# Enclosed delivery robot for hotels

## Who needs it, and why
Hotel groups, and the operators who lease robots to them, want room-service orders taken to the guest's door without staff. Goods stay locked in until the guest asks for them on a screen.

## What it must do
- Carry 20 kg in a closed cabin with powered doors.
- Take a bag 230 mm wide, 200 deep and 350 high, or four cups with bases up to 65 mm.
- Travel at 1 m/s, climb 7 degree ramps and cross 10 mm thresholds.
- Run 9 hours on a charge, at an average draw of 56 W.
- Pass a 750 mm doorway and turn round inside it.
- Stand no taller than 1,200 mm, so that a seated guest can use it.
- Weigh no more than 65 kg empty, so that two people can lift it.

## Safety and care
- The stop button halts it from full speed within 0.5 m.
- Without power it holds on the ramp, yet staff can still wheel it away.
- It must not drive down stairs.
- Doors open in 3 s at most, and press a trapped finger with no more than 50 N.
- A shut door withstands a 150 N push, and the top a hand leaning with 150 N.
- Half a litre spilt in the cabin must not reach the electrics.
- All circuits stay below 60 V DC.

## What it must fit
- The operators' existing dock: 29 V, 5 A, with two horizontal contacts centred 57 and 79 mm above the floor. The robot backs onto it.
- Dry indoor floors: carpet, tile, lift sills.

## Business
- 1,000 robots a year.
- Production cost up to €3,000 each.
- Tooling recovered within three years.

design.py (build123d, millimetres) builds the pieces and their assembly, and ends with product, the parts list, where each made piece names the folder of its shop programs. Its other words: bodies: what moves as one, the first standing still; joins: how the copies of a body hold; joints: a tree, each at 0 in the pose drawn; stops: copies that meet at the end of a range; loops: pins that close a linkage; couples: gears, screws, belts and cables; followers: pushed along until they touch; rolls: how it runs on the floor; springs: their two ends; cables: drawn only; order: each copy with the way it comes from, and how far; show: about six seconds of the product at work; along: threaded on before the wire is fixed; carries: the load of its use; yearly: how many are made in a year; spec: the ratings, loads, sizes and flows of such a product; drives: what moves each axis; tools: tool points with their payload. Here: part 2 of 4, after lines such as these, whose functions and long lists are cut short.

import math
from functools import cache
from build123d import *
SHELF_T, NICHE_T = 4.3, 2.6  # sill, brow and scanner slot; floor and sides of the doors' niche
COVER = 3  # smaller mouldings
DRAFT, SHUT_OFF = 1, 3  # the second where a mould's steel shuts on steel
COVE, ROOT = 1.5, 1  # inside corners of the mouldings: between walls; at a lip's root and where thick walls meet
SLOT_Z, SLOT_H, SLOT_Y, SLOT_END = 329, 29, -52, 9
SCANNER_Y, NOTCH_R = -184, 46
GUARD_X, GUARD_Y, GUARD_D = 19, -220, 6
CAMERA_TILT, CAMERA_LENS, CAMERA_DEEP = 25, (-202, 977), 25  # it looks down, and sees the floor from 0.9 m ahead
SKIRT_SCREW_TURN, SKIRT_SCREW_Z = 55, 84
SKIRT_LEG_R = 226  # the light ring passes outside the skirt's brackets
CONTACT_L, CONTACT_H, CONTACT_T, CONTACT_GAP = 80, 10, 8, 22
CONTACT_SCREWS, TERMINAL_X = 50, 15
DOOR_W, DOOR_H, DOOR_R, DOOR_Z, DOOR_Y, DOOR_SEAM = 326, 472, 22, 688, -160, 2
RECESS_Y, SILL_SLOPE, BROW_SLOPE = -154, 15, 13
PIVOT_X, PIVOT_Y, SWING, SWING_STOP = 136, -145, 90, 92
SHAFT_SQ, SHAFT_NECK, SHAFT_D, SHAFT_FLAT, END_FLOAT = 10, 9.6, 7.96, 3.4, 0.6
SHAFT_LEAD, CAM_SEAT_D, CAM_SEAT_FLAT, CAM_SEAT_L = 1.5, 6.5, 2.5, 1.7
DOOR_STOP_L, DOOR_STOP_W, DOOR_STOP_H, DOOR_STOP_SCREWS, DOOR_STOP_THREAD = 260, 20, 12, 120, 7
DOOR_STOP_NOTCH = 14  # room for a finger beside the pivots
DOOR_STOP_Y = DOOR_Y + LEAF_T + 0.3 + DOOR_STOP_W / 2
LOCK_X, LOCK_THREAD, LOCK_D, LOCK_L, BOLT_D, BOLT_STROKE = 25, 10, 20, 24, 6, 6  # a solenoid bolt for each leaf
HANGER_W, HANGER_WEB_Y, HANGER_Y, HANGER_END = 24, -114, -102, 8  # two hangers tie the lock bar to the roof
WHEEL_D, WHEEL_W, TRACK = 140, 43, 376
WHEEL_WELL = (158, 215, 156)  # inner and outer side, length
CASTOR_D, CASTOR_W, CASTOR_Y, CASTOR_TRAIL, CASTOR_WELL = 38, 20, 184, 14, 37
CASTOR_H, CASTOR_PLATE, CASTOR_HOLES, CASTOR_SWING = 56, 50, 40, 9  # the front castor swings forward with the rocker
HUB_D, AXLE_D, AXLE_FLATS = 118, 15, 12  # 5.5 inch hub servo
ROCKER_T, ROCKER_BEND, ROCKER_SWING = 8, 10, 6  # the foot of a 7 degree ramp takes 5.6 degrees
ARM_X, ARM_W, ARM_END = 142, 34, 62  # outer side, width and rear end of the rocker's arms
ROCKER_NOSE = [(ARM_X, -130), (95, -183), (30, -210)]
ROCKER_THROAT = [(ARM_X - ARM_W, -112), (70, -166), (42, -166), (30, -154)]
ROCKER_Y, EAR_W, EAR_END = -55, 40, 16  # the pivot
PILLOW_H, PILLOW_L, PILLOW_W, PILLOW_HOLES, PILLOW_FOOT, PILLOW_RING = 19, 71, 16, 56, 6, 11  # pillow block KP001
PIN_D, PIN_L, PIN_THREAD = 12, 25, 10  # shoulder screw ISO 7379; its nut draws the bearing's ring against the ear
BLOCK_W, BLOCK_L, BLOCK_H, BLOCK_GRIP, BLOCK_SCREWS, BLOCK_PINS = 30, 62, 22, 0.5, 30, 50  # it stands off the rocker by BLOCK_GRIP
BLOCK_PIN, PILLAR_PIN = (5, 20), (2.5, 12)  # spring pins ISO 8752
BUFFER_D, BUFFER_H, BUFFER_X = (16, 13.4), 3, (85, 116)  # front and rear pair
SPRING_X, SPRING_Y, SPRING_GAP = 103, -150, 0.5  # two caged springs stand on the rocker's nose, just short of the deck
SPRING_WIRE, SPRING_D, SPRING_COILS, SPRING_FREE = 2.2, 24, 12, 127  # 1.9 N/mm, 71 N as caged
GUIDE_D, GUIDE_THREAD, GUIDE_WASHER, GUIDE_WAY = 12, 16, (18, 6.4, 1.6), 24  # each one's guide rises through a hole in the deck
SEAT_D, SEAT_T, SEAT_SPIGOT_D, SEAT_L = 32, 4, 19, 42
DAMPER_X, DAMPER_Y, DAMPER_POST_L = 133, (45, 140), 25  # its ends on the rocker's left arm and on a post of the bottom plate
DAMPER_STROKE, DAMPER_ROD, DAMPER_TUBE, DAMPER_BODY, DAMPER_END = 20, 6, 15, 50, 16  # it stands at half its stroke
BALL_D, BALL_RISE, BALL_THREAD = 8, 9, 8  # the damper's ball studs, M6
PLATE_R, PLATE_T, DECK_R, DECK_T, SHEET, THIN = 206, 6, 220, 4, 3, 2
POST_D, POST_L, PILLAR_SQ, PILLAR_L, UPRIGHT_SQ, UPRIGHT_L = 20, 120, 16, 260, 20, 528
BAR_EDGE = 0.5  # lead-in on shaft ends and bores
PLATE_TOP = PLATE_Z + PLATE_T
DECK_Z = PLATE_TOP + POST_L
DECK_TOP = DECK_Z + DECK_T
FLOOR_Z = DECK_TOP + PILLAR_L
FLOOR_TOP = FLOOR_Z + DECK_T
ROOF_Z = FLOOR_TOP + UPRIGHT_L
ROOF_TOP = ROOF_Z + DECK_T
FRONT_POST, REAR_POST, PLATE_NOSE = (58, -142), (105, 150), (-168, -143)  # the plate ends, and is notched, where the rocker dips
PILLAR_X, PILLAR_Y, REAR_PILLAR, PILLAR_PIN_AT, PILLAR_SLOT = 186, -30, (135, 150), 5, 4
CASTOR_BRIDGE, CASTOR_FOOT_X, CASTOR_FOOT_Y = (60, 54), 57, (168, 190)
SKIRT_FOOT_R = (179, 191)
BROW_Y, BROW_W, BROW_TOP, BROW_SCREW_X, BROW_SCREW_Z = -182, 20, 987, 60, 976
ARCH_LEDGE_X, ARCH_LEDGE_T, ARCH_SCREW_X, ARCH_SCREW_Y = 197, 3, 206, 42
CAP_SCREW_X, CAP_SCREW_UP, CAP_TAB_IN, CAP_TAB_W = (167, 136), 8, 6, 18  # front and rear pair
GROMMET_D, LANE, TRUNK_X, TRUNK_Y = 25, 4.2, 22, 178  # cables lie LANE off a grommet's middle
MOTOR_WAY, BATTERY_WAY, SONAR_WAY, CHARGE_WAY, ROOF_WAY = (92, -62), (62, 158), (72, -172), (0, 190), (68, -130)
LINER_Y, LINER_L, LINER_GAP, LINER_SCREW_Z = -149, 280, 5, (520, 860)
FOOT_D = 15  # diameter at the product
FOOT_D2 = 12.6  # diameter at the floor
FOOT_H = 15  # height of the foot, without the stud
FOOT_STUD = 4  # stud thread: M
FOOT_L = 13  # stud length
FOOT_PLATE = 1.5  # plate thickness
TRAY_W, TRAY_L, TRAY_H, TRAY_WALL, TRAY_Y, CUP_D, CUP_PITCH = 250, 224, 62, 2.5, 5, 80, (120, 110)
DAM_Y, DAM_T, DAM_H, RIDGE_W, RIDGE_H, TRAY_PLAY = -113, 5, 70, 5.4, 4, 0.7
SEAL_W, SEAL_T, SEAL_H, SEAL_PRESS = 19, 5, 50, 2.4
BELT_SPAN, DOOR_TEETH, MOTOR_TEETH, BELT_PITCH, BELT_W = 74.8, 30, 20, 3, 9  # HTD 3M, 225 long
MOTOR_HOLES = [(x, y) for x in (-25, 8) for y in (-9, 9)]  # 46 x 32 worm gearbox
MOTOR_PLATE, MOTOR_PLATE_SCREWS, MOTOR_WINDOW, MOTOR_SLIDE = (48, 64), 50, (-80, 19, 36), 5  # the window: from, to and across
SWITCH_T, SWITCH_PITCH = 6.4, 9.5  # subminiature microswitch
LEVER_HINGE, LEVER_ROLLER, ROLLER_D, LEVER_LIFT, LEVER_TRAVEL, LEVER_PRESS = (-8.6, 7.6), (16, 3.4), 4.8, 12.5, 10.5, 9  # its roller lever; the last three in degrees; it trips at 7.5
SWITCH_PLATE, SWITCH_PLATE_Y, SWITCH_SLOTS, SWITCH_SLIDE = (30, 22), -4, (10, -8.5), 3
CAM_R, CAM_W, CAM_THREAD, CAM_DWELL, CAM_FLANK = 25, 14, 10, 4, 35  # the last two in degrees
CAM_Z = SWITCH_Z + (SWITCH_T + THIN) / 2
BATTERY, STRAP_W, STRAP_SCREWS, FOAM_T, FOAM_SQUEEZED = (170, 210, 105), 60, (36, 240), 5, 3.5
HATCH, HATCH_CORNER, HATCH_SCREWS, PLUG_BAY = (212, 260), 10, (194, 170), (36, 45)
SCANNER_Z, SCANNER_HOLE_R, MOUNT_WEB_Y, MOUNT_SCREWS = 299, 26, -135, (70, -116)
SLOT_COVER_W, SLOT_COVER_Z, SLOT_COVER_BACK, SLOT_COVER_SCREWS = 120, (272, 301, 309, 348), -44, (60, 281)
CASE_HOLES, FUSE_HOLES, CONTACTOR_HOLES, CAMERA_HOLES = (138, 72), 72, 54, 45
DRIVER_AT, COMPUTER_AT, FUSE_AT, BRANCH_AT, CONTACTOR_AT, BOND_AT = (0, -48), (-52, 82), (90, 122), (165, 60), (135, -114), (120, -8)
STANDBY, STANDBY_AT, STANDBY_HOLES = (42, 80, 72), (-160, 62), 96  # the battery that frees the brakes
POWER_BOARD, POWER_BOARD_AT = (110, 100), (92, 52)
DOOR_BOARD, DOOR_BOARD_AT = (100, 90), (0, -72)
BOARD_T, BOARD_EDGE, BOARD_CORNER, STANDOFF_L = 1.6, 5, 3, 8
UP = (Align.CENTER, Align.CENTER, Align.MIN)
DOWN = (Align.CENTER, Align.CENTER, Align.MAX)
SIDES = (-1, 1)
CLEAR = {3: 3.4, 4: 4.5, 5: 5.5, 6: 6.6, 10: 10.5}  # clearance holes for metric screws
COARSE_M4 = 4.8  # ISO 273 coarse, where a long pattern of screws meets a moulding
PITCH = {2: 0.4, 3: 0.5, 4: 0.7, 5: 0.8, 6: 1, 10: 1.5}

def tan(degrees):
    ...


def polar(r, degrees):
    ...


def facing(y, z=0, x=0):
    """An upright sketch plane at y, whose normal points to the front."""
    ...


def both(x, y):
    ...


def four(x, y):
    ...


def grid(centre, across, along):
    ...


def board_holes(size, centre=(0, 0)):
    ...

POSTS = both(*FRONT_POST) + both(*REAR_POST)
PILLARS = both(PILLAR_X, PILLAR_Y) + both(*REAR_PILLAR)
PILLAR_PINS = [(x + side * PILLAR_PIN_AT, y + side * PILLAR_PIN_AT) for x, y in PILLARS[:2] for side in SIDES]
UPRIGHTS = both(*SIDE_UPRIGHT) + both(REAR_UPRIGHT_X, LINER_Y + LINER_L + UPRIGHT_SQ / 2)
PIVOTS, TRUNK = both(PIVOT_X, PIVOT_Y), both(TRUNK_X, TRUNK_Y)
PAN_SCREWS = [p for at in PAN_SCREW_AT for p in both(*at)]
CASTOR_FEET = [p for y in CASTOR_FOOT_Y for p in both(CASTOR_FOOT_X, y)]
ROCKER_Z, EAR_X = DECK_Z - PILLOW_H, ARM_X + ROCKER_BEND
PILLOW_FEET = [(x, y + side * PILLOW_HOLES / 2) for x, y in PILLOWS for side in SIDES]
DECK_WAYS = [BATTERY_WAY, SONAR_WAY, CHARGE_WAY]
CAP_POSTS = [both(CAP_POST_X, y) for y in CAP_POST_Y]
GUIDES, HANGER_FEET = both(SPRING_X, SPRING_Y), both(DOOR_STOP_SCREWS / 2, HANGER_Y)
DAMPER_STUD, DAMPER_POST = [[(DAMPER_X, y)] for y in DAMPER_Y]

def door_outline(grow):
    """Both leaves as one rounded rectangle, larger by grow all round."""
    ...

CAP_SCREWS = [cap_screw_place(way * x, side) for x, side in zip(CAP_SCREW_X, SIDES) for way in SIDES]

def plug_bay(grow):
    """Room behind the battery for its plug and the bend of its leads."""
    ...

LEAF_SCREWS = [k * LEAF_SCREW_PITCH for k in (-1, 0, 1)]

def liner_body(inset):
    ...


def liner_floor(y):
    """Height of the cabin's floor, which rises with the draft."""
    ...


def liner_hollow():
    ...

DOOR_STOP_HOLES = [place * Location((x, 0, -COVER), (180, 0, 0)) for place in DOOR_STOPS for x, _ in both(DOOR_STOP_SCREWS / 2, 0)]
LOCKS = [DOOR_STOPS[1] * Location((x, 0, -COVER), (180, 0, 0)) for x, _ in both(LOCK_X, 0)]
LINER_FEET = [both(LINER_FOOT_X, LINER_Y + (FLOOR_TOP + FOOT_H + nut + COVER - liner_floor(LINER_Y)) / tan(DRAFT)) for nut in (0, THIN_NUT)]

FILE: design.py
def make_cabin_liner():
    with BuildPart() as liner:
        add(liner_body(0))
        add(liner_hollow(), mode=Mode.SUBTRACT)
        with Locations(*DOOR_STOP_HOLES):
            Cylinder(CLEAR[4] / 2, 3 * COVER, mode=Mode.SUBTRACT)
        with Locations(*LOCKS):
            Cylinder(CLEAR[LOCK_THREAD] / 2, 3 * COVER, mode=Mode.SUBTRACT)
    return liner.part


def make_door_stop():
    """At the sill: its face takes a push on the shut leaves, and its ends stop the heels of the open ones."""
    with BuildPart() as bar:
        Box(DOOR_STOP_L, DOOR_STOP_W, DOOR_STOP_H, align=UP)
        with Locations((0, -DOOR_STOP_W / 2)), GridLocations(DOOR_STOP_L, 0, 2, 1):  # the front corners, next to the pivots
            Box(2 * DOOR_STOP_NOTCH, 2 * DOOR_STOP_NOTCH, DOOR_STOP_H, align=UP, mode=Mode.SUBTRACT)
        with Locations(*[Location((x, 0, 0), (180, 0, 0)) for x, _ in both(DOOR_STOP_SCREWS / 2, 0)]):
            add(tapped(4, DOOR_STOP_THREAD), mode=Mode.SUBTRACT)
    return bar.part


def make_lock_bar():
    """The same bar at the lintel, tapped for the two locks."""
    with BuildPart() as bar:
        add(make_door_stop().moved(Location((0, 0, 0), (0, 0, 180))))  # it hangs upside down, with its notches to the front too
        with GridLocations(2 * LOCK_X, 0, 2, 1):
            Cylinder(LOCK_THREAD / 2, DOOR_STOP_H, align=UP, mode=Mode.SUBTRACT)
    return bar.part


def make_lock_hanger():
    """A Z of sheet from the roof to one of the lock bar's screws. Its upper flange lies on z = 0; the lower one follows the liner's draft."""
    seat = DOOR_STOP_HOLES[2].position
    web, reach, drop = HANGER_Y - HANGER_WEB_Y, HANGER_Y - seat.Y, ROOF_Z - seat.Z - SHEET / 2
    with BuildPart() as hanger:
        with BuildSketch(Plane.YZ):
            add(folded([(-HANGER_END, SHEET / 2), (web, SHEET / 2), *[(y, drop + (reach - y) * tan(DRAFT)) for y in (web, reach + HANGER_END)]], SHEET, SHEET))
        extrude(amount=HANGER_W / 2, both=True)
        Cylinder(2, SHEET, align=UP, mode=Mode.SUBTRACT)
        with Locations(Location((0, reach, drop), (-DRAFT, 0, 0))):
            Cylinder(CLEAR[4] / 2, 2 * SHEET, mode=Mode.SUBTRACT)
    return hanger.part


DAM = facing(DAM_Y + DAM_T, liner_floor(DAM_Y + DAM_T))


def make_spill_dam():
    """Solvent-welded from wall to wall, it makes a tub of the liner's floor."""
    grow = DOOR_Z - DOOR_H / 2 - DAM.origin.Z
    with BuildPart() as dam:
        with BuildSketch() as outline:
            with Locations((0, DOOR_H / 2 + grow)):
                add(door_outline(grow))
            split(bisect_by=Plane((0, DAM_H, 0), (1, 0, 0), (0, -1, 0)))
            fillet(outline.vertices().group_by(Axis.Y)[-1], 1)
        extrude(amount=DAM_T)
    return dam.part


SEAL_Y = RECESS_Y + NICHE_T - SEAL_PRESS


def make_sill_seal():
    """Stuck round the liner's mouth, it presses on the shell and hugs both door shafts; each hole is slit to the rear edge."""
    grow = LINER_GAP + COVER - (SEAL_Y + SEAL_W - LINER_Y) * tan(DRAFT)
    half = [(DOOR_W / 2 + grow + SEAL_T / 2, SEAL_H), (DOOR_W / 2 + grow + SEAL_T / 2, -grow - SEAL_T / 2)]
    with BuildPart() as seal:
        with BuildSketch(facing(SEAL_Y)):
            add(folded([(-x, z) for x, z in half] + half[::-1], SEAL_T, DOOR_R + grow))
        extrude(amount=-SEAL_W)
        with Locations(*PIVOTS):
            Cylinder(SHAFT_NECK / 2 - 0.05, 2 * SEAL_H, mode=Mode.SUBTRACT)
    return seal.part


def cup_well(grow):
    with BuildPart() as well:
        Cone(CUP_D / 2 - 4 + grow, CUP_D / 2 + grow, TRAY_H, align=UP)
        fillet(well.edges().group_by(Axis.Z)[0], COVE + grow)
    return well.part


def tray_body(inset):
    with BuildPart() as body:
        with BuildSketch(Plane.XY.offset(-inset)):
            RectangleRounded(TRAY_W - 2 * inset, TRAY_L - 2 * inset, 20 - inset)
        extrude(amount=TRAY_H, taper=2)
        with Locations((0, 0, TRAY_WALL - inset)), GridLocations(*CUP_PITCH, 2, 2):
            add(cup_well(inset), mode=Mode.SUBTRACT)
        fillet(body.faces().sort_by(Axis.Z)[-1].edges(), 4 - inset)
    return body.part


def make_cup_tray():
    with BuildPart() as tray:
        add(tray_body(0))
        add(tray_body(TRAY_WALL), mode=Mode.SUBTRACT)
    return tray.part


SHAFT_FOOT, SHAFT_HEAD = FLOOR_TOP + 1 - DOOR_Z, ROOF_Z - 1 - END_FLOAT - DOOR_Z  # the two shoulders, between the flanges of the bushes
SHAFT_ENDS, SHAFT_BAR = (CAM_Z - CAM_SEAT_L - DOOR_Z, ROOF_TOP + 32 - DOOR_Z), DOOR_H / 2 + 1
FLAT_FROM = ROOF_TOP + 3 - DOOR_Z


def make_door_shaft():
    with BuildPart() as shaft:
        with Locations((0, 0, SHAFT_ENDS[0] + CAM_SEAT_L)):
            Cylinder(SHAFT_D / 2, SHAFT_ENDS[1] - SHAFT_ENDS[0] - CAM_SEAT_L, align=UP)
        chamfer(shaft.edges().group_by(Axis.Z)[-1], SHAFT_LEAD)
        with Locations((0, 0, SHAFT_ENDS[0])):
            Cylinder(CAM_SEAT_D / 2, CAM_SEAT_L, align=UP)
        with Locations((0, 0, SHAFT_FOOT)):
            Cylinder(SHAFT_NECK / 2, SHAFT_HEAD - SHAFT_FOOT, align=UP)
        Box(SHAFT_SQ, SHAFT_SQ, 2 * SHAFT_BAR)
        with Locations((SHAFT_FLAT + SHAFT_SQ / 2, 0, FLAT_FROM)):  # for the clutch's set screw
            Box(SHAFT_SQ, SHAFT_SQ, SHAFT_ENDS[1] - FLAT_FROM, align=UP, mode=Mode.SUBTRACT)
        with Locations((CAM_SEAT_FLAT + SHAFT_SQ / 2, 0, SHAFT_ENDS[0])):  # times the cam
            Box(SHAFT_SQ, SHAFT_SQ, CAM_SEAT_L, align=UP, mode=Mode.SUBTRACT)
        with Locations(*[facing(0, z) for z in LEAF_SCREWS]):
            Cylinder(COARSE_M4 / 2, 2 * SHAFT_SQ, mode=Mode.SUBTRACT)
        add(tapped(3, CAM_THREAD).moved(Location((0, 0, SHAFT_ENDS[0]), (180, 0, 0))), mode=Mode.SUBTRACT)
    return shaft.part


def make_switch_cam():
    """Presses one switch's roller when the door is shut, and another's when it is open. Its straight flanks trip them 5 degrees before the end."""
    with BuildPart() as cam:
        with BuildSketch() as outline:
            with BuildLine():
                dwell, heel = CenterArc((0, 0), CAM_R, -CAM_DWELL / 2, CAM_DWELL), CenterArc((0, 0), CAM_W / 2, 90, 180)
                shoulder = CAM_R - (CAM_W / 2 - (dwell @ 1).Y) * tan(CAM_FLANK)
                Polyline(dwell @ 1, (shoulder, CAM_W / 2), heel @ 0)
                Polyline(heel @ 1, (shoulder, -CAM_W / 2), dwell @ 0)
            make_face()
            fillet(outline.vertices().sort_by(Axis.X)[-4:], 1)
        extrude(amount=-THIN)
        with BuildSketch():
            Circle(CAM_SEAT_D / 2 + 0.05)
            split(bisect_by=Plane((0, -CAM_SEAT_FLAT - 0.05, 0), (1, 0, 0), (0, 1, 0)))
        extrude(amount=-THIN, mode=Mode.SUBTRACT)
    return cam.part


def make_switch_plate():
    """Carries an end switch; it slides toward the cam under two screws, and is set 0.4 past the point where the switch trips."""
    with BuildPart() as plate:
        with BuildSketch():
            with Locations((0, SWITCH_PLATE_Y)):
                RectangleRounded(*SWITCH_PLATE, 3)
            with Locations(*both(*SWITCH_SLOTS)):
                SlotCenterToCenter(SWITCH_SLIDE, CLEAR[3], rotation=90, mode=Mode.SUBTRACT)
            add(holes((2, both(SWITCH_PITCH / 2, 0))), mode=Mode.SUBTRACT)
        extrude(amount=THIN)
    return plate.part


MOTOR_PLATE_X = sum(x for x, _ in MOTOR_HOLES) / len(MOTOR_HOLES)


def make_motor_plate():
    """Carries a door motor in the roof's window; it slides under two screws beside the belt, to tension it."""
    with BuildPart() as plate:
        with BuildSketch():
            with Locations((MOTOR_PLATE_X, 0)):
                RectangleRounded(*MOTOR_PLATE, 4)
                with GridLocations(0, MOTOR_PLATE_SCREWS, 1, 2):
                    SlotCenterToCenter(MOTOR_SLIDE, CLEAR[4], mode=Mode.SUBTRACT)
            add(holes((CLEAR[3], MOTOR_HOLES), (10.5, [(0, 0)])), mode=Mode.SUBTRACT)
        extrude(amount=THIN)
    return plate.part


# ---------------------------------------------------------------- Frame


def tap_drill_depth(d, depth):
    return depth + 3 * PITCH[d]


def tapped(d, depth):
    """A blind tapped hole, down from z = 0: the thread at its major diameter, then the tap drill and its point."""
    core, deep = (d - PITCH[d]) / 2, tap_drill_depth(d, depth)
    with BuildPart() as hole:
        with BuildSketch(Plane.XZ):
            Polygon((0, 0), (0, -deep - core * tan(31)), (core, -deep), (core, -depth), (d / 2, -depth), (d / 2, 0), align=None)
        revolve(axis=Axis.Z)
    return hole.part


def holes(*patterns):
    """The holes of a plate: pairs of a diameter and its places."""
    with BuildSketch() as pattern:
        for d, places in patterns:
            with Locations(*places):
                Circle(d / 2)
    return pattern.sketch


def folded(points, t, r):
    """The section of a strip t thick, bent with the inner radius r; the points lie on its middle."""
    with BuildSketch() as section:
        with BuildLine():
            FilletPolyline(*points, radius=r + t / 2)
        trace(line_width=t)
    return section.sketch


def hat(span, height, foot, t, splay=0):
    """A bridge with the clear span and height, legs that lean out by splay, and feet that reach to foot."""
    half = [(foot, t / 2), (span / 2 + t / 2 + height * tan(splay), t / 2), (span / 2 + t / 2, height + t / 2)]
    return folded([(-x, y) for x, y in half] + half[::-1], t, t)


SKIRT_FEET = [polar(r, side * SKIRT_SCREW_TURN - 90) for side in SIDES for r in SKIRT_FOOT_R]
STRAP_FEET, HATCH_FEET = grid((0, 0), *STRAP_SCREWS), grid((0, 0), *HATCH_SCREWS)


def make_bottom_plate():
    inner, _, length = WHEEL_WELL
    with BuildPart() as plate:
        with BuildSketch() as outline:
            Circle(PLATE_R)
            with GridLocations(2 * inner + 100, 0, 2, 1):
                RectangleRounded(100, length, 12, mode=Mode.SUBTRACT)
            with Locations((0, CASTOR_Y + 25)):
                SlotCenterToCenter(50, 2 * CASTOR_WELL, rotation=90, mode=Mode.SUBTRACT)
            split(bisect_by=Plane((0, PLATE_NOSE[0], 0), (1, 0, 0), (0, 1, 0)))
            fillet(outline.vertices().filter_by(lambda v: abs(math.hypot(v.X, v.Y) - PLATE_R) < 0.01), 4)
            with Locations((0, PLATE_NOSE[0])):
                RectangleRounded(2 * CASTOR_WELL + 2, 2 * (PLATE_NOSE[1] - PLATE_NOSE[0]), 10, mode=Mode.SUBTRACT)
            RectangleRounded(BATTERY[0] + 2, BATTERY[1] + 2, 3, mode=Mode.SUBTRACT)  # the battery comes out downward, with its plug
            add(plug_bay(0), mode=Mode.SUBTRACT)
            add(holes((CLEAR[6], POSTS + DAMPER_POST), (5, CASTOR_FEET + STRAP_FEET + HATCH_FEET), (4, PAN_SCREWS + SKIRT_FEET)), mode=Mode.SUBTRACT)
            with Locations(*both(SPRING_X, SPRING_Y + (ROCKER_Z - CASTOR_H) * tan(ROCKER_SWING))):  # the screws under the spring guides dip into these
                Circle(7, mode=Mode.SUBTRACT)
        extrude(amount=PLATE_T)
    return plate.part


CASE_SCREWS = grid(DRIVER_AT, *CASE_HOLES) + grid(COMPUTER_AT, *CASE_HOLES) + [(x + side * pitch / 2, y) for (x, y), pitch in ((FUSE_AT, FUSE_HOLES), (CONTACTOR_AT, CONTACTOR_HOLES)) for side in SIDES]
CASE_SCREWS += [(x, y + side * pitch / 2) for (x, y), pitch in ((BRANCH_AT, FUSE_HOLES), (STANDBY_AT, STANDBY_HOLES)) for side in SIDES]
MOUNT_FEET, ARCH_FEET = both(MOUNT_SCREWS[0] / 2, MOUNT_SCREWS[1]), four(ARCH_SCREW_X, ARCH_SCREW_Y)


def make_deck():
    with BuildPart() as deck:
        with BuildSketch():
            Circle(DECK_R)
            add(holes((CLEAR[6], POSTS + PILLARS + PILLOW_FEET), (GROMMET_D, DECK_WAYS + both(*MOTOR_WAY)), (4, CASE_SCREWS + MOUNT_FEET + ARCH_FEET),
                      (3, [BOND_AT, *board_holes(POWER_BOARD, POWER_BOARD_AT)]), (PILLAR_PIN[0], PILLAR_PINS), (GUIDE_WAY, GUIDES)), mode=Mode.SUBTRACT)
            with Locations((-120, -114)):  # air rises here from the wheel wells
                SlotOverall(80, 24, mode=Mode.SUBTRACT)
        extrude(amount=DECK_T)
    return deck.part


ROLLER = Vector(LEVER_HINGE) + Vector(LEVER_ROLLER).rotate(Axis.Z, LEVER_LIFT - LEVER_PRESS)  # its middle, when the cam presses it
SWITCH_PLATES = [Location((x, y, FLOOR_Z - THIN), (0, 0, turn)) * Location((CAM_R + ROLLER_D / 2 + ROLLER.Y, -side * ROLLER.X, 0), (0, 0, 90))
                 for side, (x, y), opened in zip(SIDES, PIVOTS, (0, 180)) for turn in (90, opened)]
SWITCHES = [place * Location((0, 0, -SWITCH_T / 2), (0, flip, 0)) for place, flip in zip(SWITCH_PLATES, (180, 180, 0, 0))]
SWITCH_FEET, SWITCH_PLATE_FEET = [[tuple((place * Pos(x, y)).position)[:2] for place in SWITCH_PLATES for x, y in both(*at)] for at in ((SWITCH_PITCH / 2, 0), SWITCH_SLOTS)]
PIVOT_BUSH_D = 10


def make_cabin_floor():
    with BuildPart() as floor:
        with BuildSketch() as outline:
            Circle(DECK_R)
            split(bisect_by=Plane((0, PIVOT_Y - 13, 0), (1, 0, 0), (0, 1, 0)))
            fillet(outline.vertices().group_by(Axis.Y)[0], 10)
            add(holes((CLEAR[6], PILLARS), (CLEAR[5], UPRIGHTS), (GROMMET_D, TRUNK), (PIVOT_BUSH_D, PIVOTS), (4, LINER_FEET[0] + LINER_FEET[1]), (3, SWITCH_PLATE_FEET), (PILLAR_PIN[0], PILLAR_PINS)), mode=Mode.SUBTRACT)
        extrude(amount=DECK_T)
    return floor.part


ROOF_BEND, CAMERA_TAB_W, CAMERA_NOTCH, RELEASE_D = 5, 64, (18, 8), 12  # the notch passes a USB plug; each lock's release knob stands in a hole
BROW_TABS = [facing(BROW_Y, BROW_SCREW_Z, side * BROW_SCREW_X) for side in SIDES]
CAMERA_WAY = Vector(0, *polar(1, 180 + CAMERA_TILT))
CAMERA = Plane(Vector(0, *CAMERA_LENS) - CAMERA_WAY * CAMERA_DEEP, (1, 0, 0), CAMERA_WAY)
CAP_TABS = [place.offset(-CAP_TAB_IN) for place in CAP_SCREWS]
MOTOR_PLACES = [Location((x, y + BELT_SPAN, ROOF_TOP), (0, 0, -90)) for x, y in PIVOTS]
MOTOR_FEET = [tuple((place * Pos(MOTOR_PLATE_X, side * MOTOR_PLATE_SCREWS / 2)).position)[:2] for place in MOTOR_PLACES for side in SIDES]


def roof_tab(face, width, above):
    """A tab bent up from the roof, with its outside in the plane face and its end so far above that plane's origin; and the two ends of its root."""
    middle, up = face.origin - face.z_dir * DECK_T / 2, face.y_dir
    corner = middle - up * (middle.Z - ROOF_Z - DECK_T / 2) / up.Z
    side = Plane(corner, Vector(face.z_dir.X, face.z_dir.Y), face.x_dir * -1)
    tip = side.to_local_coords(middle + up * above)
    root = (ROOF_BEND + DECK_T / 2) * math.tan(math.atan2(tip.Y, tip.X) / 2)
    with BuildPart() as tab:
        with BuildSketch(side):
            add(folded([(-root - 2, 0), (0, 0), (tip.X, tip.Y)], DECK_T, ROOF_BEND))
        extrude(amount=width / 2, both=True)
    return tab.part, [tuple(side.from_local_coords((-root, 0, way * width / 2)))[:2] for way in SIDES]


def make_cabin_roof():
    tabs = [roof_tab(CAMERA, CAMERA_TAB_W, 8)] + [roof_tab(face, BROW_W, BROW_TOP - BROW_SCREW_Z) for face in BROW_TABS] + [roof_tab(face, CAP_TAB_W, 6) for face in CAP_TABS]
    corners = [p for _, ends in tabs for p in ends] + both(195, -90) + both(195, 55) + both(45, 200)
    with BuildPart() as roof:
        with BuildSketch(Plane.XY.offset(ROOF_Z)):
            Polygon(*sorted(corners, key=lambda p: math.atan2(p[1], p[0])), align=None)
            add(holes((CLEAR[5], UPRIGHTS), (GROMMET_D, TRUNK + both(*ROOF_WAY)), (PIVOT_BUSH_D, PIVOTS), (3, board_holes(DOOR_BOARD, DOOR_BOARD_AT) + CAP_POSTS[0] + CAP_POSTS[1])), mode=Mode.SUBTRACT)
            add(holes((4, MOTOR_FEET), (CLEAR[4], HANGER_FEET), (RELEASE_D, both(LOCK_X, DOOR_STOP_Y))), mode=Mode.SUBTRACT)
            back, front, across = MOTOR_WINDOW
            with Locations(*both(PIVOT_X, PIVOT_Y + BELT_SPAN - (back + front) / 2)):
                RectangleRounded(across, front - back, 4, mode=Mode.SUBTRACT)
        extrude(amount=DECK_T)
        add([tab for tab, _ in tabs])
        with Locations(*BROW_TABS):
            Cylinder(CLEAR[4] / 2, DECK_T, align=DOWN, mode=Mode.SUBTRACT)
        with BuildSketch(CAMERA):
            add(holes((CLEAR[3], both(CAMERA_HOLES / 2, 0))))
            with Locations((0, CAMERA_NOTCH[1])):
                RectangleRounded(CAMERA_NOTCH[0], 4 * CAMERA_NOTCH[1], 3)
        extrude(amount=-DECK_T, mode=Mode.SUBTRACT)
        with Locations(*CAP_TABS):
            Cylinder(1.5, DECK_T, align=DOWN, mode=Mode.SUBTRACT)
    return roof.part


END_THREAD = 14  # depth of the tapped holes in the ends of posts, pillars and uprights


def make_post():
    with BuildPart() as post:
        Cylinder(POST_D / 2, POST_L, align=UP)
        chamfer(post.edges().filter_by(GeomType.CIRCLE), BAR_EDGE)
        with Locations(Pos(0, 0, POST_L), Rot(180, 0, 0)):
            add(tapped(6, END_THREAD), mode=Mode.SUBTRACT)
    return post.part


PILLAR_PIN_DEPTH = PILLAR_PIN[1] - DECK_T + 1


def make_pillar():
    with BuildPart() as pillar:
        Box(PILLAR_SQ, PILLAR_SQ, PILLAR_L, align=UP)
        with Locations(Pos(0, 0, PILLAR_L), Rot(180, 0, 0)):
            add(tapped(6, END_THREAD), mode=Mode.SUBTRACT)
        with Locations(*[(side * PILLAR_PIN_AT, side * PILLAR_PIN_AT, z) for side in SIDES for z in (0, PILLAR_L)]):  # spring pins set the front pair square
            Cylinder(PILLAR_PIN[0] / 2, 2 * PILLAR_PIN_DEPTH, mode=Mode.SUBTRACT)
        with BuildSketch(facing(0, SLOT_Z - DECK_TOP)):  # the front pair holds the front shell, at whatever height it hangs
            SlotCenterToCenter(PILLAR_SLOT, CLEAR[4], rotation=90)
        extrude(amount=PILLAR_SQ, both=True, mode=Mode.SUBTRACT)
    return pillar.part


UPRIGHT_CORE, UPRIGHT_LIP = 4.2, 1.8
UPRIGHT_SIDE = [(9.5, -10), (10, -9.5), (10, -3.1), (8.2, -3.1), (8.2, -5.5), (6.6, -5.5), (3.9, -2.8), (3.9, 2.8), (6.6, 5.5), (8.2, 5.5), (8.2, 3.1), (10, 3.1)]  # 20 x 20 profile, slot 6
UPRIGHT_SECTION = [p for x, y in [(1, 0), (0, 1), (-1, 0), (0, -1)] for p in [(u * x - v * y, u * y + v * x) for u, v in UPRIGHT_SIDE]]


def make_upright():
    with BuildPart() as upright:
        with BuildSketch():
            Polygon(*UPRIGHT_SECTION, align=None)
            Circle(UPRIGHT_CORE / 2, mode=Mode.SUBTRACT)
        extrude(amount=UPRIGHT_L)
        with Locations(Pos(0, 0, UPRIGHT_L), Rot(180, 0, 0)):
            Cylinder(2.5, END_THREAD, align=DOWN, mode=Mode.SUBTRACT)
    return upright.part


def make_castor_bracket():
    span, length = CASTOR_BRIDGE
    with BuildPart() as bracket:
        with BuildSketch(Plane.XZ):
            add(hat(span, CASTOR_H - PLATE_TOP, CASTOR_FOOT_X + 8, DECK_T, splay=30))
        extrude(amount=length / 2, both=True)
        with BuildSketch():
            add(holes((4, grid((0, 0), CASTOR_HOLES, CASTOR_HOLES)), (CLEAR[5], [p for y in CASTOR_FOOT_Y for p in both(CASTOR_FOOT_X, y - CASTOR_Y)])))
        extrude(amount=CASTOR_H, mode=Mode.SUBTRACT)
    return bracket.part


def make_skirt_bracket():
    """Stands on the bottom plate along +X and follows the skirt's round edge up to a screw."""
    leg, knee, screw = SKIRT_LEG_R - DECK_T / 2, PLATE_R + 1, SKIRT_SCREW_Z - PLATE_TOP
    with BuildPart() as bracket:
        with BuildSketch(Plane.XZ):
            add(folded([(SKIRT_FOOT_R[0] - 7, DECK_T / 2), (knee, DECK_T / 2), (leg, DECK_T / 2 + leg - knee), (leg, screw + 8)], DECK_T, DECK_T))
        extrude(amount=8, both=True)
        with Locations(*[(r, 0) for r in SKIRT_FOOT_R]):
            Cylinder(CLEAR[4] / 2, 3 * DECK_T, mode=Mode.SUBTRACT)
        with Locations(Location((leg, 0, screw), (0, 90, 0))):
            Cylinder(2, 2 * DECK_T, mode=Mode.SUBTRACT)
    return bracket.part


def make_battery_hatch():
    """Screwed on from below, it carries the battery and presses it into the strap's foam."""
    with BuildPart() as hatch:
        with BuildSketch():
            RectangleRounded(*HATCH, HATCH_CORNER)
            add(plug_bay(3))
            add(holes((CLEAR[5], HATCH_FEET)), mode=Mode.SUBTRACT)
        extrude(amount=-DECK_T)
    return hatch.part


def make_battery_strap():
    with BuildPart() as strap:
        with BuildSketch(Plane.YZ):
            add(hat(BATTERY[1] + 1, BATTERY[2] + FOAM_SQUEEZED - PLATE_T, STRAP_SCREWS[1] / 2 + 9, SHEET))
        extrude(amount=STRAP_W / 2, both=True)
        with Locations(*STRAP_FEET):
            Cylinder(CLEAR[5] / 2, 3 * SHEET, mode=Mode.SUBTRACT)
    return strap.part


FOAM_SIZE, FOAM_CORNER = (STRAP_W - 4, BATTERY[1] - 30), 4


def make_battery_pad():
    with BuildPart() as pad:
        with BuildSketch():
            RectangleRounded(*FOAM_SIZE, FOAM_CORNER)
        extrude(amount=FOAM_T)
    return pad.part


SCANNER_FEET = [(x, SCANNER_Y + y) for x, y in (polar(SCANNER_HOLE_R, 90 + 120 * k) for k in range(3))]
GUARDS, GUARD_L, GUARD_THREAD = both(GUARD_X, GUARD_Y), 41.5, 7
COVER_FEET = both(SLOT_COVER_SCREWS[0] / 2, SLOT_COVER_SCREWS[1])


def make_scanner_mount():
    """A Z of sheet that lifts the scanner from the deck into the slot."""
    top = SCANNER_Z - DECK_TOP - SHEET / 2
    with BuildPart() as mount:
        with BuildSketch(Plane.YZ):
            add(folded([(MOUNT_SCREWS[1] + 9, SHEET / 2), (MOUNT_WEB_Y, SHEET / 2), (MOUNT_WEB_Y, top), (SCANNER_Y - NOTCH_R, top)], SHEET, SHEET))
        extrude(amount=NOTCH_R + 2, both=True)
        fillet(mount.edges().filter_by(Axis.Z).group_by(Axis.Y)[0], 25)
        with BuildSketch():
            add(holes((CLEAR[3], SCANNER_FEET + GUARDS), (CLEAR[4], MOUNT_FEET), (22, [(0, SCANNER_Y)])))
        extrude(amount=top + SHEET, mode=Mode.SUBTRACT)
        with BuildSketch(facing(MOUNT_WEB_Y, -DECK_TOP)):
            add(holes((3, COVER_FEET)))
        extrude(amount=SHEET, both=True, mode=Mode.SUBTRACT)
    return mount.part


COVER_Y = MOUNT_WEB_Y + SHEET / 2

def make_slot_cover():
    """Closes the slot's notch behind the scanner, and falls to the front, away from the wheel driver. Its screw flange lies on z = 0."""
    foot, low, high, top = SLOT_COVER_Z
    back = SLOT_COVER_BACK - COVER_Y
    with BuildPart() as cover:
        with BuildSketch(Plane.YZ):
            add(folded([(foot, THIN / 2), (low, THIN / 2), (high, back), (top, back)], THIN, THIN))
        extrude(amount=SLOT_COVER_W / 2, both=True)
        with Locations(*COVER_FEET):
            Cylinder(CLEAR[3] / 2, THIN, align=UP, mode=Mode.SUBTRACT)
    return cover.part


def make_guard_post():
    with BuildPart() as post:
        Cylinder(GUARD_D / 2, GUARD_L, align=UP)
        chamfer(post.edges().filter_by(GeomType.CIRCLE), BAR_EDGE)
        with Locations(Rot(180, 0, 0)):
            add(tapped(3, GUARD_THREAD), mode=Mode.SUBTRACT)
    return post.part


CONTACT_THREAD, CONTACT_HOLES = 4.8, (-CONTACT_SCREWS / 2, TERMINAL_X, CONTACT_SCREWS / 2)


def make_charging_contact():
    with BuildPart() as contact:
        Box(CONTACT_L, CONTACT_H, CONTACT_T, align=UP)
        with Locations(*[Location((x, 0, 0), (180, 0, 0)) for x in CONTACT_HOLES]):
            add(tapped(3, CONTACT_THREAD), mode=Mode.SUBTRACT)
    return contact.part


# ---------------------------------------------------------------- Rocker

# The body rests on the rocker's pivot and the rear castor, and the rocker on both drive wheels and the front castor:
# all four wheels stay on the floor, and each carries a fixed share of any load. The body cannot pitch forward on that pivot
# until it has overcome two caged springs, 13.5 N m; on the level they are clear of the deck and take no load off the drive wheels.
# A damper lets it back onto the rear castor; its relief valve lets the rocker follow a threshold without overloading the ball studs.
ROCKER_TOP = CASTOR_H + ROCKER_T
BLOCK_X, AXLE_END = ARM_X - BLOCK_W / 2, ARM_X - BLOCK_W
AXLE_SLOT = (AXLE_D + 0.1, AXLE_FLATS - BLOCK_GRIP)
BLOCK_FEET, BLOCK_PIN_AT = sorted(four(BLOCK_X, BLOCK_SCREWS / 2)), sorted(four(BLOCK_X, BLOCK_PINS / 2))
BUFFER_REACH = (ROCKER_Z - PLATE_TOP - BUFFER_H - (ROCKER_Z - CASTOR_H) / math.cos(math.radians(ROCKER_SWING))) / tan(ROCKER_SWING) - BUFFER_D[1] / 2
BUFFERS = [p for x, side in zip(BUFFER_X, SIDES) for p in both(x, ROCKER_Y + side * BUFFER_REACH)]


def make_rocker():
    """A U of plate round the battery, with an ear bent up at each side; z = 0 is its underside."""
    half = ROCKER_NOSE[::-1] + [(ARM_X, ARM_END), (ARM_X - ARM_W, ARM_END)] + ROCKER_THROAT
    pivot, middle = ROCKER_Z - CASTOR_H, EAR_X + ROCKER_T / 2
    with BuildPart() as rocker:
        with BuildSketch() as outline:
            Polygon(*half, *[(-x, y) for x, y in half[::-1]], align=None)
            fillet(outline.vertices(), 8)
            add(holes((4, grid((0, -CASTOR_Y), CASTOR_HOLES, CASTOR_HOLES)), (6, BLOCK_FEET + DAMPER_STUD), (CLEAR[6], GUIDES), (BLOCK_PIN[0], BLOCK_PIN_AT)), mode=Mode.SUBTRACT)
        extrude(amount=ROCKER_T)
        with BuildSketch(facing(ROCKER_Y)):
            for side in SIDES:
                add(folded([(side * (ARM_X - 2), ROCKER_T / 2), (side * middle, ROCKER_T / 2), (side * middle, pivot + EAR_END)], ROCKER_T, ROCKER_BEND))
        extrude(amount=EAR_W / 2, both=True)
        fillet(rocker.edges().group_by(Axis.Z)[-1].filter_by(Axis.X), 12)
        with Locations(Location((0, ROCKER_Y, pivot), (0, 90, 0))):
            Cylinder(PIN_D / 2, TRACK, mode=Mode.SUBTRACT)
    return rocker.part


def make_axle_block():
    """Two screws draw it down on the flats of a hub motor's axle; its slot and two pins set the wheel straight."""
    with BuildPart() as block:
        Box(BLOCK_W, BLOCK_L, BLOCK_H, align=UP)
        Box(BLOCK_W, *AXLE_SLOT, align=UP, mode=Mode.SUBTRACT)
        for d, span in ((CLEAR[6], BLOCK_SCREWS), (BLOCK_PIN[0], BLOCK_PINS)):
            with GridLocations(0, span, 1, 2):
                Cylinder(d / 2, BLOCK_H, align=UP, mode=Mode.SUBTRACT)
    return block.part


GUIDE_L = DECK_Z - SPRING_GAP - ROCKER_TOP
SPRING_L, SEAT_TRAVEL = GUIDE_L - 2 * SEAT_T, GUIDE_L - 2 * SEAT_L


def make_spring_guide():
    """Stands on the rocker; a washer on its top cages the spring between two seats."""
    with BuildPart() as guide:
        Cylinder(GUIDE_D / 2, GUIDE_L, align=UP)
        chamfer(guide.edges().filter_by(GeomType.CIRCLE), BAR_EDGE)
        with Locations(Pos(0, 0, GUIDE_L), Rot(180, 0, 0)):
            add(tapped(6, GUIDE_THREAD), mode=Mode.SUBTRACT)
    return guide.part


def seat_bore():
    r = GUIDE_D / 2 + 0.1
    return turned((0, 0), (r + SEAT_L * tan(DRAFT / 2), 0), (r, SEAT_L), (0, SEAT_L))


def make_spring_seat():
    """One at each end of a spring, which its spigot keeps straight; the upper one meets the deck and slides down the guide."""
    with BuildPart() as seat:
        for d, height in ((SEAT_D, SEAT_T), (SEAT_SPIGOT_D, SEAT_L)):
            Cone(d / 2, d / 2 - height * tan(DRAFT), height, align=UP)
        chamfer(seat.edges().group_by(Axis.Z)[-1], BAR_EDGE)
        add(seat_bore(), mode=Mode.SUBTRACT)
    return seat.part


def make_rocker_spring():
    return tube(SPRING_D, SPRING_D - 2 * SPRING_WIRE, SPRING_L)


# ---------------------------------------------------------------- Circuit boards


def bare_board(size):
    with BuildPart() as board:
        with BuildSketch():
            RectangleRounded(*size, BOARD_CORNER)
            add(holes((3.2, board_holes(size))), mode=Mode.SUBTRACT)
        extrude(amount=BOARD_T)
    return board.part


def make_power_board():
    return bare_board(POWER_BOARD)


def make_door_board():
    return bare_board(DOOR_BOARD)


# ---------------------------------------------------------------- Bought units

SOCKET = (12, 9, 8)  # a keyed socket


def turned(*points):
    """A piece of revolution about Z, from its (radius, z) outline."""
    with BuildPart() as piece:
        with BuildSketch(Plane.XZ):
            Polygon(*points, align=None)
        revolve(axis=Axis.Z)
    return piece.part


def tube(outer, inner, length):
    with BuildPart() as ring:
        Cylinder(outer / 2, length, align=UP)
        Cylinder(inner / 2, length, align=UP, mode=Mode.SUBTRACT)
    return ring.part


def socket():
    with BuildPart() as shroud:
        Box(*SOCKET, align=UP)
        with Locations((0, SOCKET[1] / 2, 2)):
            Box(4, 3, SOCKET[2] - 2, align=UP)
    return shroud.part


HUB_COLLAR = ARM_X - TRACK / 2  # the axle's shoulder, from the wheel's middle


def make_hub_stator():
    """Axle and wound core, with the brake inside; Z points outward, and the flats face along X."""
    end = AXLE_END - TRACK / 2
    with BuildPart() as stator:
        add(turned((4.5, end), (7, end), (AXLE_D / 2, end + 0.5), (AXLE_D / 2, HUB_COLLAR), (11, HUB_COLLAR), (11, -12), (51, -12), (51, 12), (7.5, 12), (7.5, 18), (0, 18), (0, 0), (4.5, 0)))
        with Locations((0, 0, end)), GridLocations(AXLE_FLATS + 4, 0, 2, 1):
            Box(4, AXLE_D, HUB_COLLAR - end, align=UP, mode=Mode.SUBTRACT)
        with Locations((0, 0, 0)), PolarLocations(44, 27):
            Box(15, 3, 24, mode=Mode.SUBTRACT)
        add(turned((21, -12), (50, -12), (50, -14.7), (21, -14.7)))  # the brake's plates
    return stator.part


def make_hub_rotor():
    r, side = HUB_D / 2, WHEEL_W / 2 - 1
    with BuildPart() as rotor:
        add(turned((11.05, 1 - side), (20, 1 - side), (22, 2 - side), (r - 8, 2 - side), (r - 7, -side), (r, -side), (r, side), (r - 7, side), (r - 10, side - 2), (22, side - 2), (18, side), (0, side),
                   (0, 18.1), (7.55, 18.1), (7.55, 12.1), (18, 12.1), (20, 15), (51.5, 15), (51.5, -15), (20, -15), (18, -12.1), (11.05, -12.1)))
        with Locations((0, 0, 2 - side)), PolarLocations(r - 13, 6):  # screws of the cover
            Cylinder(3, 1.5, align=DOWN)
    return rotor.part


def make_tyre():
    with BuildPart() as tyre:
        Cylinder(WHEEL_D / 2, WHEEL_W)
        fillet(tyre.edges().filter_by(GeomType.CIRCLE), 3)
        Cylinder(HUB_D / 2, WHEEL_W, mode=Mode.SUBTRACT)
        with Locations(*[(0, 0, z - 1) for z in (-12, -4, 4, 12)]):  # tread
            add(tube(WHEEL_D + 1, WHEEL_D - 3, 2), mode=Mode.SUBTRACT)
    return tyre.part


CASTOR_AXLE = Plane((0, CASTOR_TRAIL, CASTOR_D / 2 - CASTOR_H), (0, 1, 0), (1, 0, 0))


def make_castor_plate():
    with BuildPart() as plate:
        with BuildSketch():
            RectangleRounded(CASTOR_PLATE, CASTOR_PLATE, 5)
            add(holes((CLEAR[4], grid((0, 0), CASTOR_HOLES, CASTOR_HOLES))), mode=Mode.SUBTRACT)
        extrude(amount=-2)
        add(turned((0, -2), (0, -13.5), (5, -13.5), (5, -12.1), (3.5, -12.1), (3.5, -5.9), (15, -5.9), (12, -2)))  # upper race and king pin
    return plate.part


def make_castor_fork():
    gap = CASTOR_W + 2
    with BuildPart() as fork:
        with BuildSketch(Plane.YZ):
            with BuildLine():
                Polyline((-14, -10), (-14, -15), (CASTOR_TRAIL - 5, CASTOR_AXLE.origin.Z - 5), (CASTOR_TRAIL + 6, CASTOR_AXLE.origin.Z - 5), (CASTOR_TRAIL + 6, CASTOR_AXLE.origin.Z + 6), (14, -10), close=True)
            make_face()
        extrude(amount=gap / 2 + 2, both=True)
        with Locations((0, 0, -12)):
            Box(gap, 80, CASTOR_H, align=DOWN, mode=Mode.SUBTRACT)
        add(turned((0, -10), (16, -10), (15, -6), (0, -6)))  # lower race
        Cylinder(3.6, 30, mode=Mode.SUBTRACT)
        with Locations(CASTOR_AXLE):
            Cylinder(2.5, gap + 9)
        with BuildSketch(CASTOR_AXLE.offset(gap / 2 + 2), CASTOR_AXLE.offset(-gap / 2 - 5)):
            RegularPolygon(4, 6, major_radius=False)
        extrude(amount=3, dir=(1, 0, 0))
    return fork.part


def make_castor_wheel():
    with BuildPart() as wheel:
        with Locations(CASTOR_AXLE):
            Cylinder(CASTOR_D / 2, CASTOR_W)
        fillet(wheel.edges().filter_by(GeomType.CIRCLE), 4)
        with Locations(CASTOR_AXLE):
            Cylinder(6, CASTOR_W + 1.6)
            Cylinder(2.6, 2 * CASTOR_W, mode=Mode.SUBTRACT)
    return wheel.part


def make_pivot_bush():
    r = PIVOT_BUSH_D / 2
    return turned((4, -4.5), (r - 0.45, -4.5), (r, -3.7), (r, 0), (7.5, 0), (7.5, 1), (4.3, 1), (4, 0.7))


def make_pillow_block():
    """Its bore lies along Z, and its foot toward +Y."""
    with BuildPart() as housing:
        with BuildSketch():
            Circle(PILLOW_H)
            with Locations((0, PILLOW_H)):
                Rectangle(PILLOW_L, PILLOW_FOOT, align=(Align.CENTER, Align.MAX))
                Rectangle(2 * PILLOW_H, PILLOW_H, align=(Align.CENTER, Align.MAX))
        extrude(amount=PILLOW_W / 2, both=True)
        Cylinder(9.5, PILLOW_W, mode=Mode.SUBTRACT)
        Cylinder(11.05, 8.1, mode=Mode.SUBTRACT)
        with Locations(*[facing(PILLOW_H, 0, x) for x, _ in both(PILLOW_HOLES / 2, 0)]):
            Cylinder(3.5, PILLOW_FOOT, align=UP, mode=Mode.SUBTRACT)
    return housing.part


def make_pillow_ring():
    r, back = PIN_D / 2, -PILLOW_W / 2
    return turned((r, back + 0.5), (r + 0.5, back), (8.5, back), (8.5, -4), (11, -4), (11, 4), (8.5, 4), (8.5, PILLOW_RING), (r, PILLOW_RING))


def make_rocker_buffer():
    with BuildPart() as buffer:
        Cone(BUFFER_D[1] / 2, BUFFER_D[0] / 2, BUFFER_H, align=DOWN)
    return buffer.part


BALLS = [Vector(DAMPER_X, y, z + BALL_RISE) for y, z in zip(DAMPER_Y, (ROCKER_TOP, PLATE_TOP + DAMPER_POST_L))]
DAMPER, DAMPER_L = Plane(BALLS[1], BALLS[0] - BALLS[1], (BALLS[0] - BALLS[1]).cross(Vector(1, 0, 0))), (BALLS[0] - BALLS[1]).length


def make_ball_stud():
    with BuildPart() as stud:
        with BuildSketch():
            RegularPolygon(4, 6, major_radius=False)
        extrude(amount=3)
        add(turned((0, -BALL_THREAD), (2.4, -BALL_THREAD), (3, 0.6 - BALL_THREAD), (3, 0), (2.1, 0), (2.1, BALL_RISE), (0, BALL_RISE)))
        with Locations((0, 0, BALL_RISE)):
            Sphere(BALL_D / 2)
    return stud.part


def ball_socket():
    """Round a ball at the origin, open below, with its shank along +X."""
    with BuildPart() as cup:
        add(turned((0, -2.4), (6.5, -2.4), (6.5, 4.4), (5.3, 5.6), (0, 5.6)))
        with Locations(Location((DAMPER_END, 0, 0), (0, 90, 0))):
            Cylinder(4, DAMPER_END - 5, align=DOWN)
        Sphere(BALL_D / 2 + 0.05, mode=Mode.SUBTRACT)
    return cup.part


def make_damper_tube():
    r, bore = DAMPER_TUBE / 2, DAMPER_ROD / 2 + 0.05
    with BuildPart() as body:
        add(ball_socket())
        with Locations(Location((DAMPER_END, 0, 0), (0, 90, 0))):
            add(turned((0, 0), (r - 2, 0), (r, 2), (r, DAMPER_BODY - 1), (r - 1, DAMPER_BODY), (bore, DAMPER_BODY), (bore, 6), (0, 6)))
    return body.part


def make_damper_rod():
    with BuildPart() as rod:
        add(ball_socket())
        with Locations(Location((DAMPER_END, 0, 0), (0, 90, 0))):
            Cylinder(DAMPER_ROD / 2, DAMPER_L - 2 * DAMPER_END - 6 - DAMPER_STROKE / 2, align=UP)
    return rod.part


LOCK_NOSE, PLUNGER_Z, PLUNGER_L = COVER + DOOR_STOP_H, 4, 10


def make_lock_body():
    """Its shoulder lies on z = 0, and its threaded nose points down."""
    bore, room = BOLT_D / 2 + 0.05, PLUNGER_Z + PLUNGER_L + BOLT_STROKE
    with BuildPart() as body:
        add(turned((bore, -LOCK_NOSE), (LOCK_THREAD / 2 - 0.8, -LOCK_NOSE), (LOCK_THREAD / 2, 0.8 - LOCK_NOSE), (LOCK_THREAD / 2, 0), (LOCK_D / 2, 0), (LOCK_D / 2, LOCK_L),
                   (2.05, LOCK_L), (2.05, room), (6.05, room), (6.05, PLUNGER_Z), (bore, PLUNGER_Z)))
        with Locations((0, 0, LOCK_L)), GridLocations(0, LOCK_D + 1, 1, 2):  # spanner flats
            Box(LOCK_D, 4, 6, align=DOWN, mode=Mode.SUBTRACT)
    return body.part


def make_lock_bolt():
    """Thrown by its spring; the knob lifts it by hand, once the top cap is off."""
    tip, top, knob = -LOCK_NOSE - BOLT_STROKE, PLUNGER_Z + PLUNGER_L, LOCK_L + 14
    return turned((0, tip), (BOLT_D / 2 - 1, tip), (BOLT_D / 2, tip + 1), (BOLT_D / 2, PLUNGER_Z), (6, PLUNGER_Z), (6, top), (2, top), (2, knob), (4, knob), (4, knob + 4), (0, knob + 4))


def grommet(*ways):
    """Each way is a diameter and its places."""
    r = GROMMET_D / 2
    with BuildPart() as plug:
        add(turned((0, 2), (0, -DECK_T - 3), (r - 0.5, -DECK_T - 3), (r + 1, -DECK_T - 0.5), (r + 1, -DECK_T), (r, -DECK_T), (r, 0), (r + 3, 0), (r + 2, 2)))
        with BuildSketch():
            add(holes(*ways))
        extrude(amount=2 * DECK_T, both=True, mode=Mode.SUBTRACT)
    return plug.part


def make_foot_stud():
    with BuildPart() as stud:
        with Locations((0, 0, FOOT_L / 2)):
            Cylinder(FOOT_STUD / 2, FOOT_L)
        chamfer(stud.edges().group_by(Axis.Z)[-1], FOOT_STUD * 0.1)
        with Locations((0, 0, -FOOT_PLATE / 2)):
            Cylinder(FOOT_D / 2 - 1, FOOT_PLATE)
    return stud.part


def make_foot_foot():
    with BuildPart() as foot:
        with Locations((0, 0, -FOOT_H / 2)):
            Cone(FOOT_D2 / 2, FOOT_D / 2, FOOT_H)
        fillet(foot.edges().group_by(Axis.Z)[0], 0.06 * FOOT_D)
        with Locations((0, 0, -FOOT_PLATE / 2)):
            Cylinder(FOOT_D / 2 - 1, FOOT_PLATE, mode=Mode.SUBTRACT)  # rubber reaches round the plate's edge
    return foot.part


MOTOR_PORT = (-69, 0, -8)


def make_door_motor():
    """The gearbox's face lies on z = 0, and the motor at -X."""
    with BuildPart() as motor:
        with BuildSketch(Plane((-8.5, 0, 0))):
            RectangleRounded(46, 32, 3)
        extrude(amount=-25)
        Cylinder(5, 0.8, align=UP)
        with Locations(Location((-31.5, 0, -12.5), (0, -90, 0))):
            add(turned((0, 0), (12.2, 0), (12.2, 29.5), (10.7, 31), (5, 31), (5, 33.4), (0, 33.4)))
        with Locations(Location(MOTOR_PORT, (0, 0, 90))):
            add(socket())
            Box(SOCKET[0], SOCKET[1], 9, align=DOWN)
        Cylinder(3.05, 60, mode=Mode.SUBTRACT)
        with Locations(*MOTOR_HOLES):
            Cylinder(1.5, 5, align=DOWN, mode=Mode.SUBTRACT)
    return motor.part


def make_door_motor_shaft():
    with BuildPart() as shaft:
        add(turned((0, -25), (3, -25), (3, 24.6), (2.6, 25), (0, 25)))
        with Locations((5.5, 0, 3)):
            Box(6, 6, 22, align=UP, mode=Mode.SUBTRACT)
    return shaft.part


PULLEY_Z, PULLEY_HUB, PULLEY_FLANGE, PULLEY_FACE = ROOF_TOP + 4, 7.5, 1.2, 10.3


def pulley_r(teeth):
    return teeth * BELT_PITCH / math.tau - 0.38


PULLEY_TOP, CLUTCH_D = PULLEY_HUB + 2 * PULLEY_FLANGE + PULLEY_FACE, 14


def toothed_rim(teeth, flange):
    with BuildPart() as rim:
        with BuildSketch(Plane.XY.offset(PULLEY_HUB + PULLEY_FLANGE)):
            Circle(pulley_r(teeth))
            with PolarLocations(pulley_r(teeth) - 0.35, teeth):
                Circle(0.93, mode=Mode.SUBTRACT)
        extrude(amount=PULLEY_FACE)
        with Locations((0, 0, PULLEY_HUB), (0, 0, PULLEY_TOP - PULLEY_FLANGE)):
            Cylinder(flange / 2, PULLEY_FLANGE, align=UP)
    return rim.part


def make_door_pulley():
    with BuildPart() as wheel:
        add(toothed_rim(DOOR_TEETH, 32))
        Cylinder(CLUTCH_D / 2 + 0.02, PULLEY_TOP, align=UP, mode=Mode.SUBTRACT)
    return wheel.part


def make_door_clutch():
    """Its nut and disc springs squeeze the door's pulley between two friction linings."""
    r = CLUTCH_D / 2
    with BuildPart() as clutch:
        add(turned((4, 0.5), (4.5, 0), (10, 0), (10, PULLEY_HUB - 1.5), (13, PULLEY_HUB - 1.5), (13, PULLEY_HUB), (r, PULLEY_HUB), (r, PULLEY_TOP), (13, PULLEY_TOP), (13, PULLEY_TOP + 2), (r, PULLEY_TOP + 3.5), (4, PULLEY_TOP + 3.5)))
        with Locations((0, 0, PULLEY_TOP + 3.5)):
            add(hex_nut(8, 19, 4))
        with Locations(Location((0, 0, PULLEY_HUB / 2), (0, 90, 0))):
            Cylinder(2, 20, align=UP, mode=Mode.SUBTRACT)
    return clutch.part


def make_motor_pulley():
    with BuildPart() as wheel:
        add(toothed_rim(MOTOR_TEETH, 23))
        Cylinder(7, PULLEY_HUB, align=UP)
        Cylinder(3, PULLEY_TOP, align=UP, mode=Mode.SUBTRACT)
        with Locations(Location((0, 0, PULLEY_HUB / 2), (0, 90, 0))):
            Cylinder(1.5, 14, align=UP, mode=Mode.SUBTRACT)
    return wheel.part


def make_belt():
    """Its back, without the teeth; the door's pulley is at the origin and the motor's along +Y."""
    with BuildPart() as belt:
        for back, mode in ((1.2, Mode.ADD), (0, Mode.SUBTRACT)):
            large, small = pulley_r(DOOR_TEETH) + back, pulley_r(MOTOR_TEETH) + back
            lean = math.degrees(math.asin((large - small) / BELT_SPAN))
            with BuildSketch():
                with BuildLine():
                    a, b = CenterArc((0, 0), large, 180 - lean, 180 + 2 * lean), CenterArc((0, BELT_SPAN), small, lean, 180 - 2 * lean)
                    Line(a @ 1, b @ 0)
                    Line(b @ 1, a @ 0)
                make_face()
            extrude(amount=BELT_W / 2, both=True, mode=mode)
    return belt.part


SWITCH_PORT = (0, -2.9 - SOCKET[2], 0)


def make_end_switch():
    """Its lever lies toward +Y and its socket toward -Y; the origin is in the middle between its holes."""
    with BuildPart() as switch:
        with BuildSketch():
            with Locations((0, 2.2)):
                RectangleRounded(19.8, 10.2, 0.5)
            add(holes((2.35, both(SWITCH_PITCH / 2, 0))), mode=Mode.SUBTRACT)
        extrude(amount=SWITCH_T / 2, both=True)
        with Locations(SWITCH_PORT):
            Box(8, SOCKET[2], SWITCH_T - 1, align=(Align.CENTER, Align.MIN, Align.CENTER))
        with Locations(LEVER_HINGE):
            Cylinder(1.2, SWITCH_T)
            Cylinder(1.25, 3.8, mode=Mode.SUBTRACT)
            Cylinder(0.3, SWITCH_T)
    return switch.part


def make_switch_lever():
    """From its hinge along X, with the roller."""
    reach, rise = LEVER_ROLLER
    with BuildPart() as lever:
        Cylinder(0.7, 3.6)
        Box(reach, 0.3, 3.6, align=(Align.MIN, Align.CENTER, Align.CENTER))
        with Locations((reach, 0)):
            Box(2, rise, 3.6, align=(Align.CENTER, Align.MIN, Align.CENTER))
        with Locations(LEVER_ROLLER):
            Cylinder(ROLLER_D / 2, 3)
        Cylinder(0.33, 3.6, mode=Mode.SUBTRACT)
    return lever.part


BATTERY_PORT, GAUGE_PORT = [(BATTERY_WAY[0], BATTERY[1] / 2, z) for z in (16, 38)]


def make_battery():
    with BuildPart() as pack:
        Box(*BATTERY, align=UP)
        fillet(pack.edges(), 3)
        with Locations(Location(BATTERY_PORT, (-90, 0, 0))):
            Box(26, 14, 10, align=UP)
        with Locations(Location(GAUGE_PORT, (-90, 0, 0))):
            add(socket())
        with GridLocations(BATTERY[0] - 50, 0, 2, 1):  # finger grips
            Box(22, 80, 14, align=UP, mode=Mode.SUBTRACT)
    return pack.part


def make_standby_battery():
    with BuildPart() as pack:
        with BuildSketch():
            SlotCenterToCenter(STANDBY_HOLES, 14, rotation=90)
            add(holes((CLEAR[4], [(0, side * STANDBY_HOLES / 2) for side in SIDES])), mode=Mode.SUBTRACT)
        extrude(amount=3)
        with BuildSketch():
            RectangleRounded(*STANDBY[:2], 4)
        extrude(amount=STANDBY[2])
        with Locations((0, 0, STANDBY[2])):
            add(socket())
    return pack.part


DRIVER_H, COMPUTER_H, FUSE_H, CONTACTOR_H = 31, 45, 22, 48
FUSE_PORTS = {"in": (-18, 0), "out": (18, 0)}
CONTACTOR_PORTS = {"out": (-8, -6), "in": (8, -6), "coil": (0, 9)}
DRIVER_PORTS = {"right": (-45, -14), "left": (45, -14), "plus": (12, -34), "minus": (-12, -34), "bus": (-30, 34), "stop": (48, 34)}
COMPUTER_PORTS = {"bus": (22, -44), "scanner": (-4, -44), "right speaker": (-50, -44), "left speaker": (48, -44), "sonar": (-27, -44),
                  "supply": (50, 44), "power": (30, 44), "screen": (10, 44), "camera": (-10, 44), "doors": (-30, 44), "rear": (-50, 44)}


def case(width, height, ports):
    """A finned aluminium case on a flanged base."""
    with BuildPart() as unit:
        with BuildSketch():
            RectangleRounded(CASE_HOLES[0] + 12, width, 4)
            add(holes((CLEAR[4], grid((0, 0), *CASE_HOLES))), mode=Mode.SUBTRACT)
        extrude(amount=3)
        Box(CASE_HOLES[0] - 14, width, height, align=UP)
        with Locations((0, 12 if height < 40 else 0, height)), GridLocations(10, 0, 11, 1):
            Box(5, width - 66 if height < 40 else width - 44, 8, align=DOWN, mode=Mode.SUBTRACT)
        with Locations(*[(x, y, height) for x, y in ports.values()]):
            add(socket())
    return unit.part


def make_wheel_driver():
    return case(97, DRIVER_H, DRIVER_PORTS)


def make_computer():
    return case(110, COMPUTER_H, COMPUTER_PORTS)


def make_fuse_holder():
    with BuildPart() as holder:
        with BuildSketch():
            SlotCenterToCenter(FUSE_HOLES, 12)
            add(holes((CLEAR[4], both(FUSE_HOLES / 2, 0))), mode=Mode.SUBTRACT)
        extrude(amount=3)
        with BuildSketch():
            RectangleRounded(58, 22, 4)
        extrude(amount=FUSE_H)
        with Locations(*[(x, y, FUSE_H) for x, y in FUSE_PORTS.values()]):
            add(socket())
    return holder.part


def make_contactor():
    with BuildPart() as contactor:
        with BuildSketch():
            SlotCenterToCenter(CONTACTOR_HOLES, 12)
            add(holes((CLEAR[4], both(CONTACTOR_HOLES / 2, 0))), mode=Mode.SUBTRACT)
        extrude(amount=3)
        Cylinder(20, CONTACTOR_H, align=UP)
        with Locations(*[(x, y, CONTACTOR_H) for x, y in CONTACTOR_PORTS.values()]):
            add(socket())
    return contactor.part


def make_scanner_base():
    with BuildPart() as base:
        add(turned((0, 0), (36, 0), (37, 1), (37, 18), (35.5, 19.5), (8, 19.5), (8, 26), (0, 26)))
        with Locations(Rot(180, 0, 0)):
            add(socket())
        with Locations(*[(x, y - SCANNER_Y) for x, y in SCANNER_FEET]):
            Cylinder(1.5, 6, align=UP, mode=Mode.SUBTRACT)
    return base.part
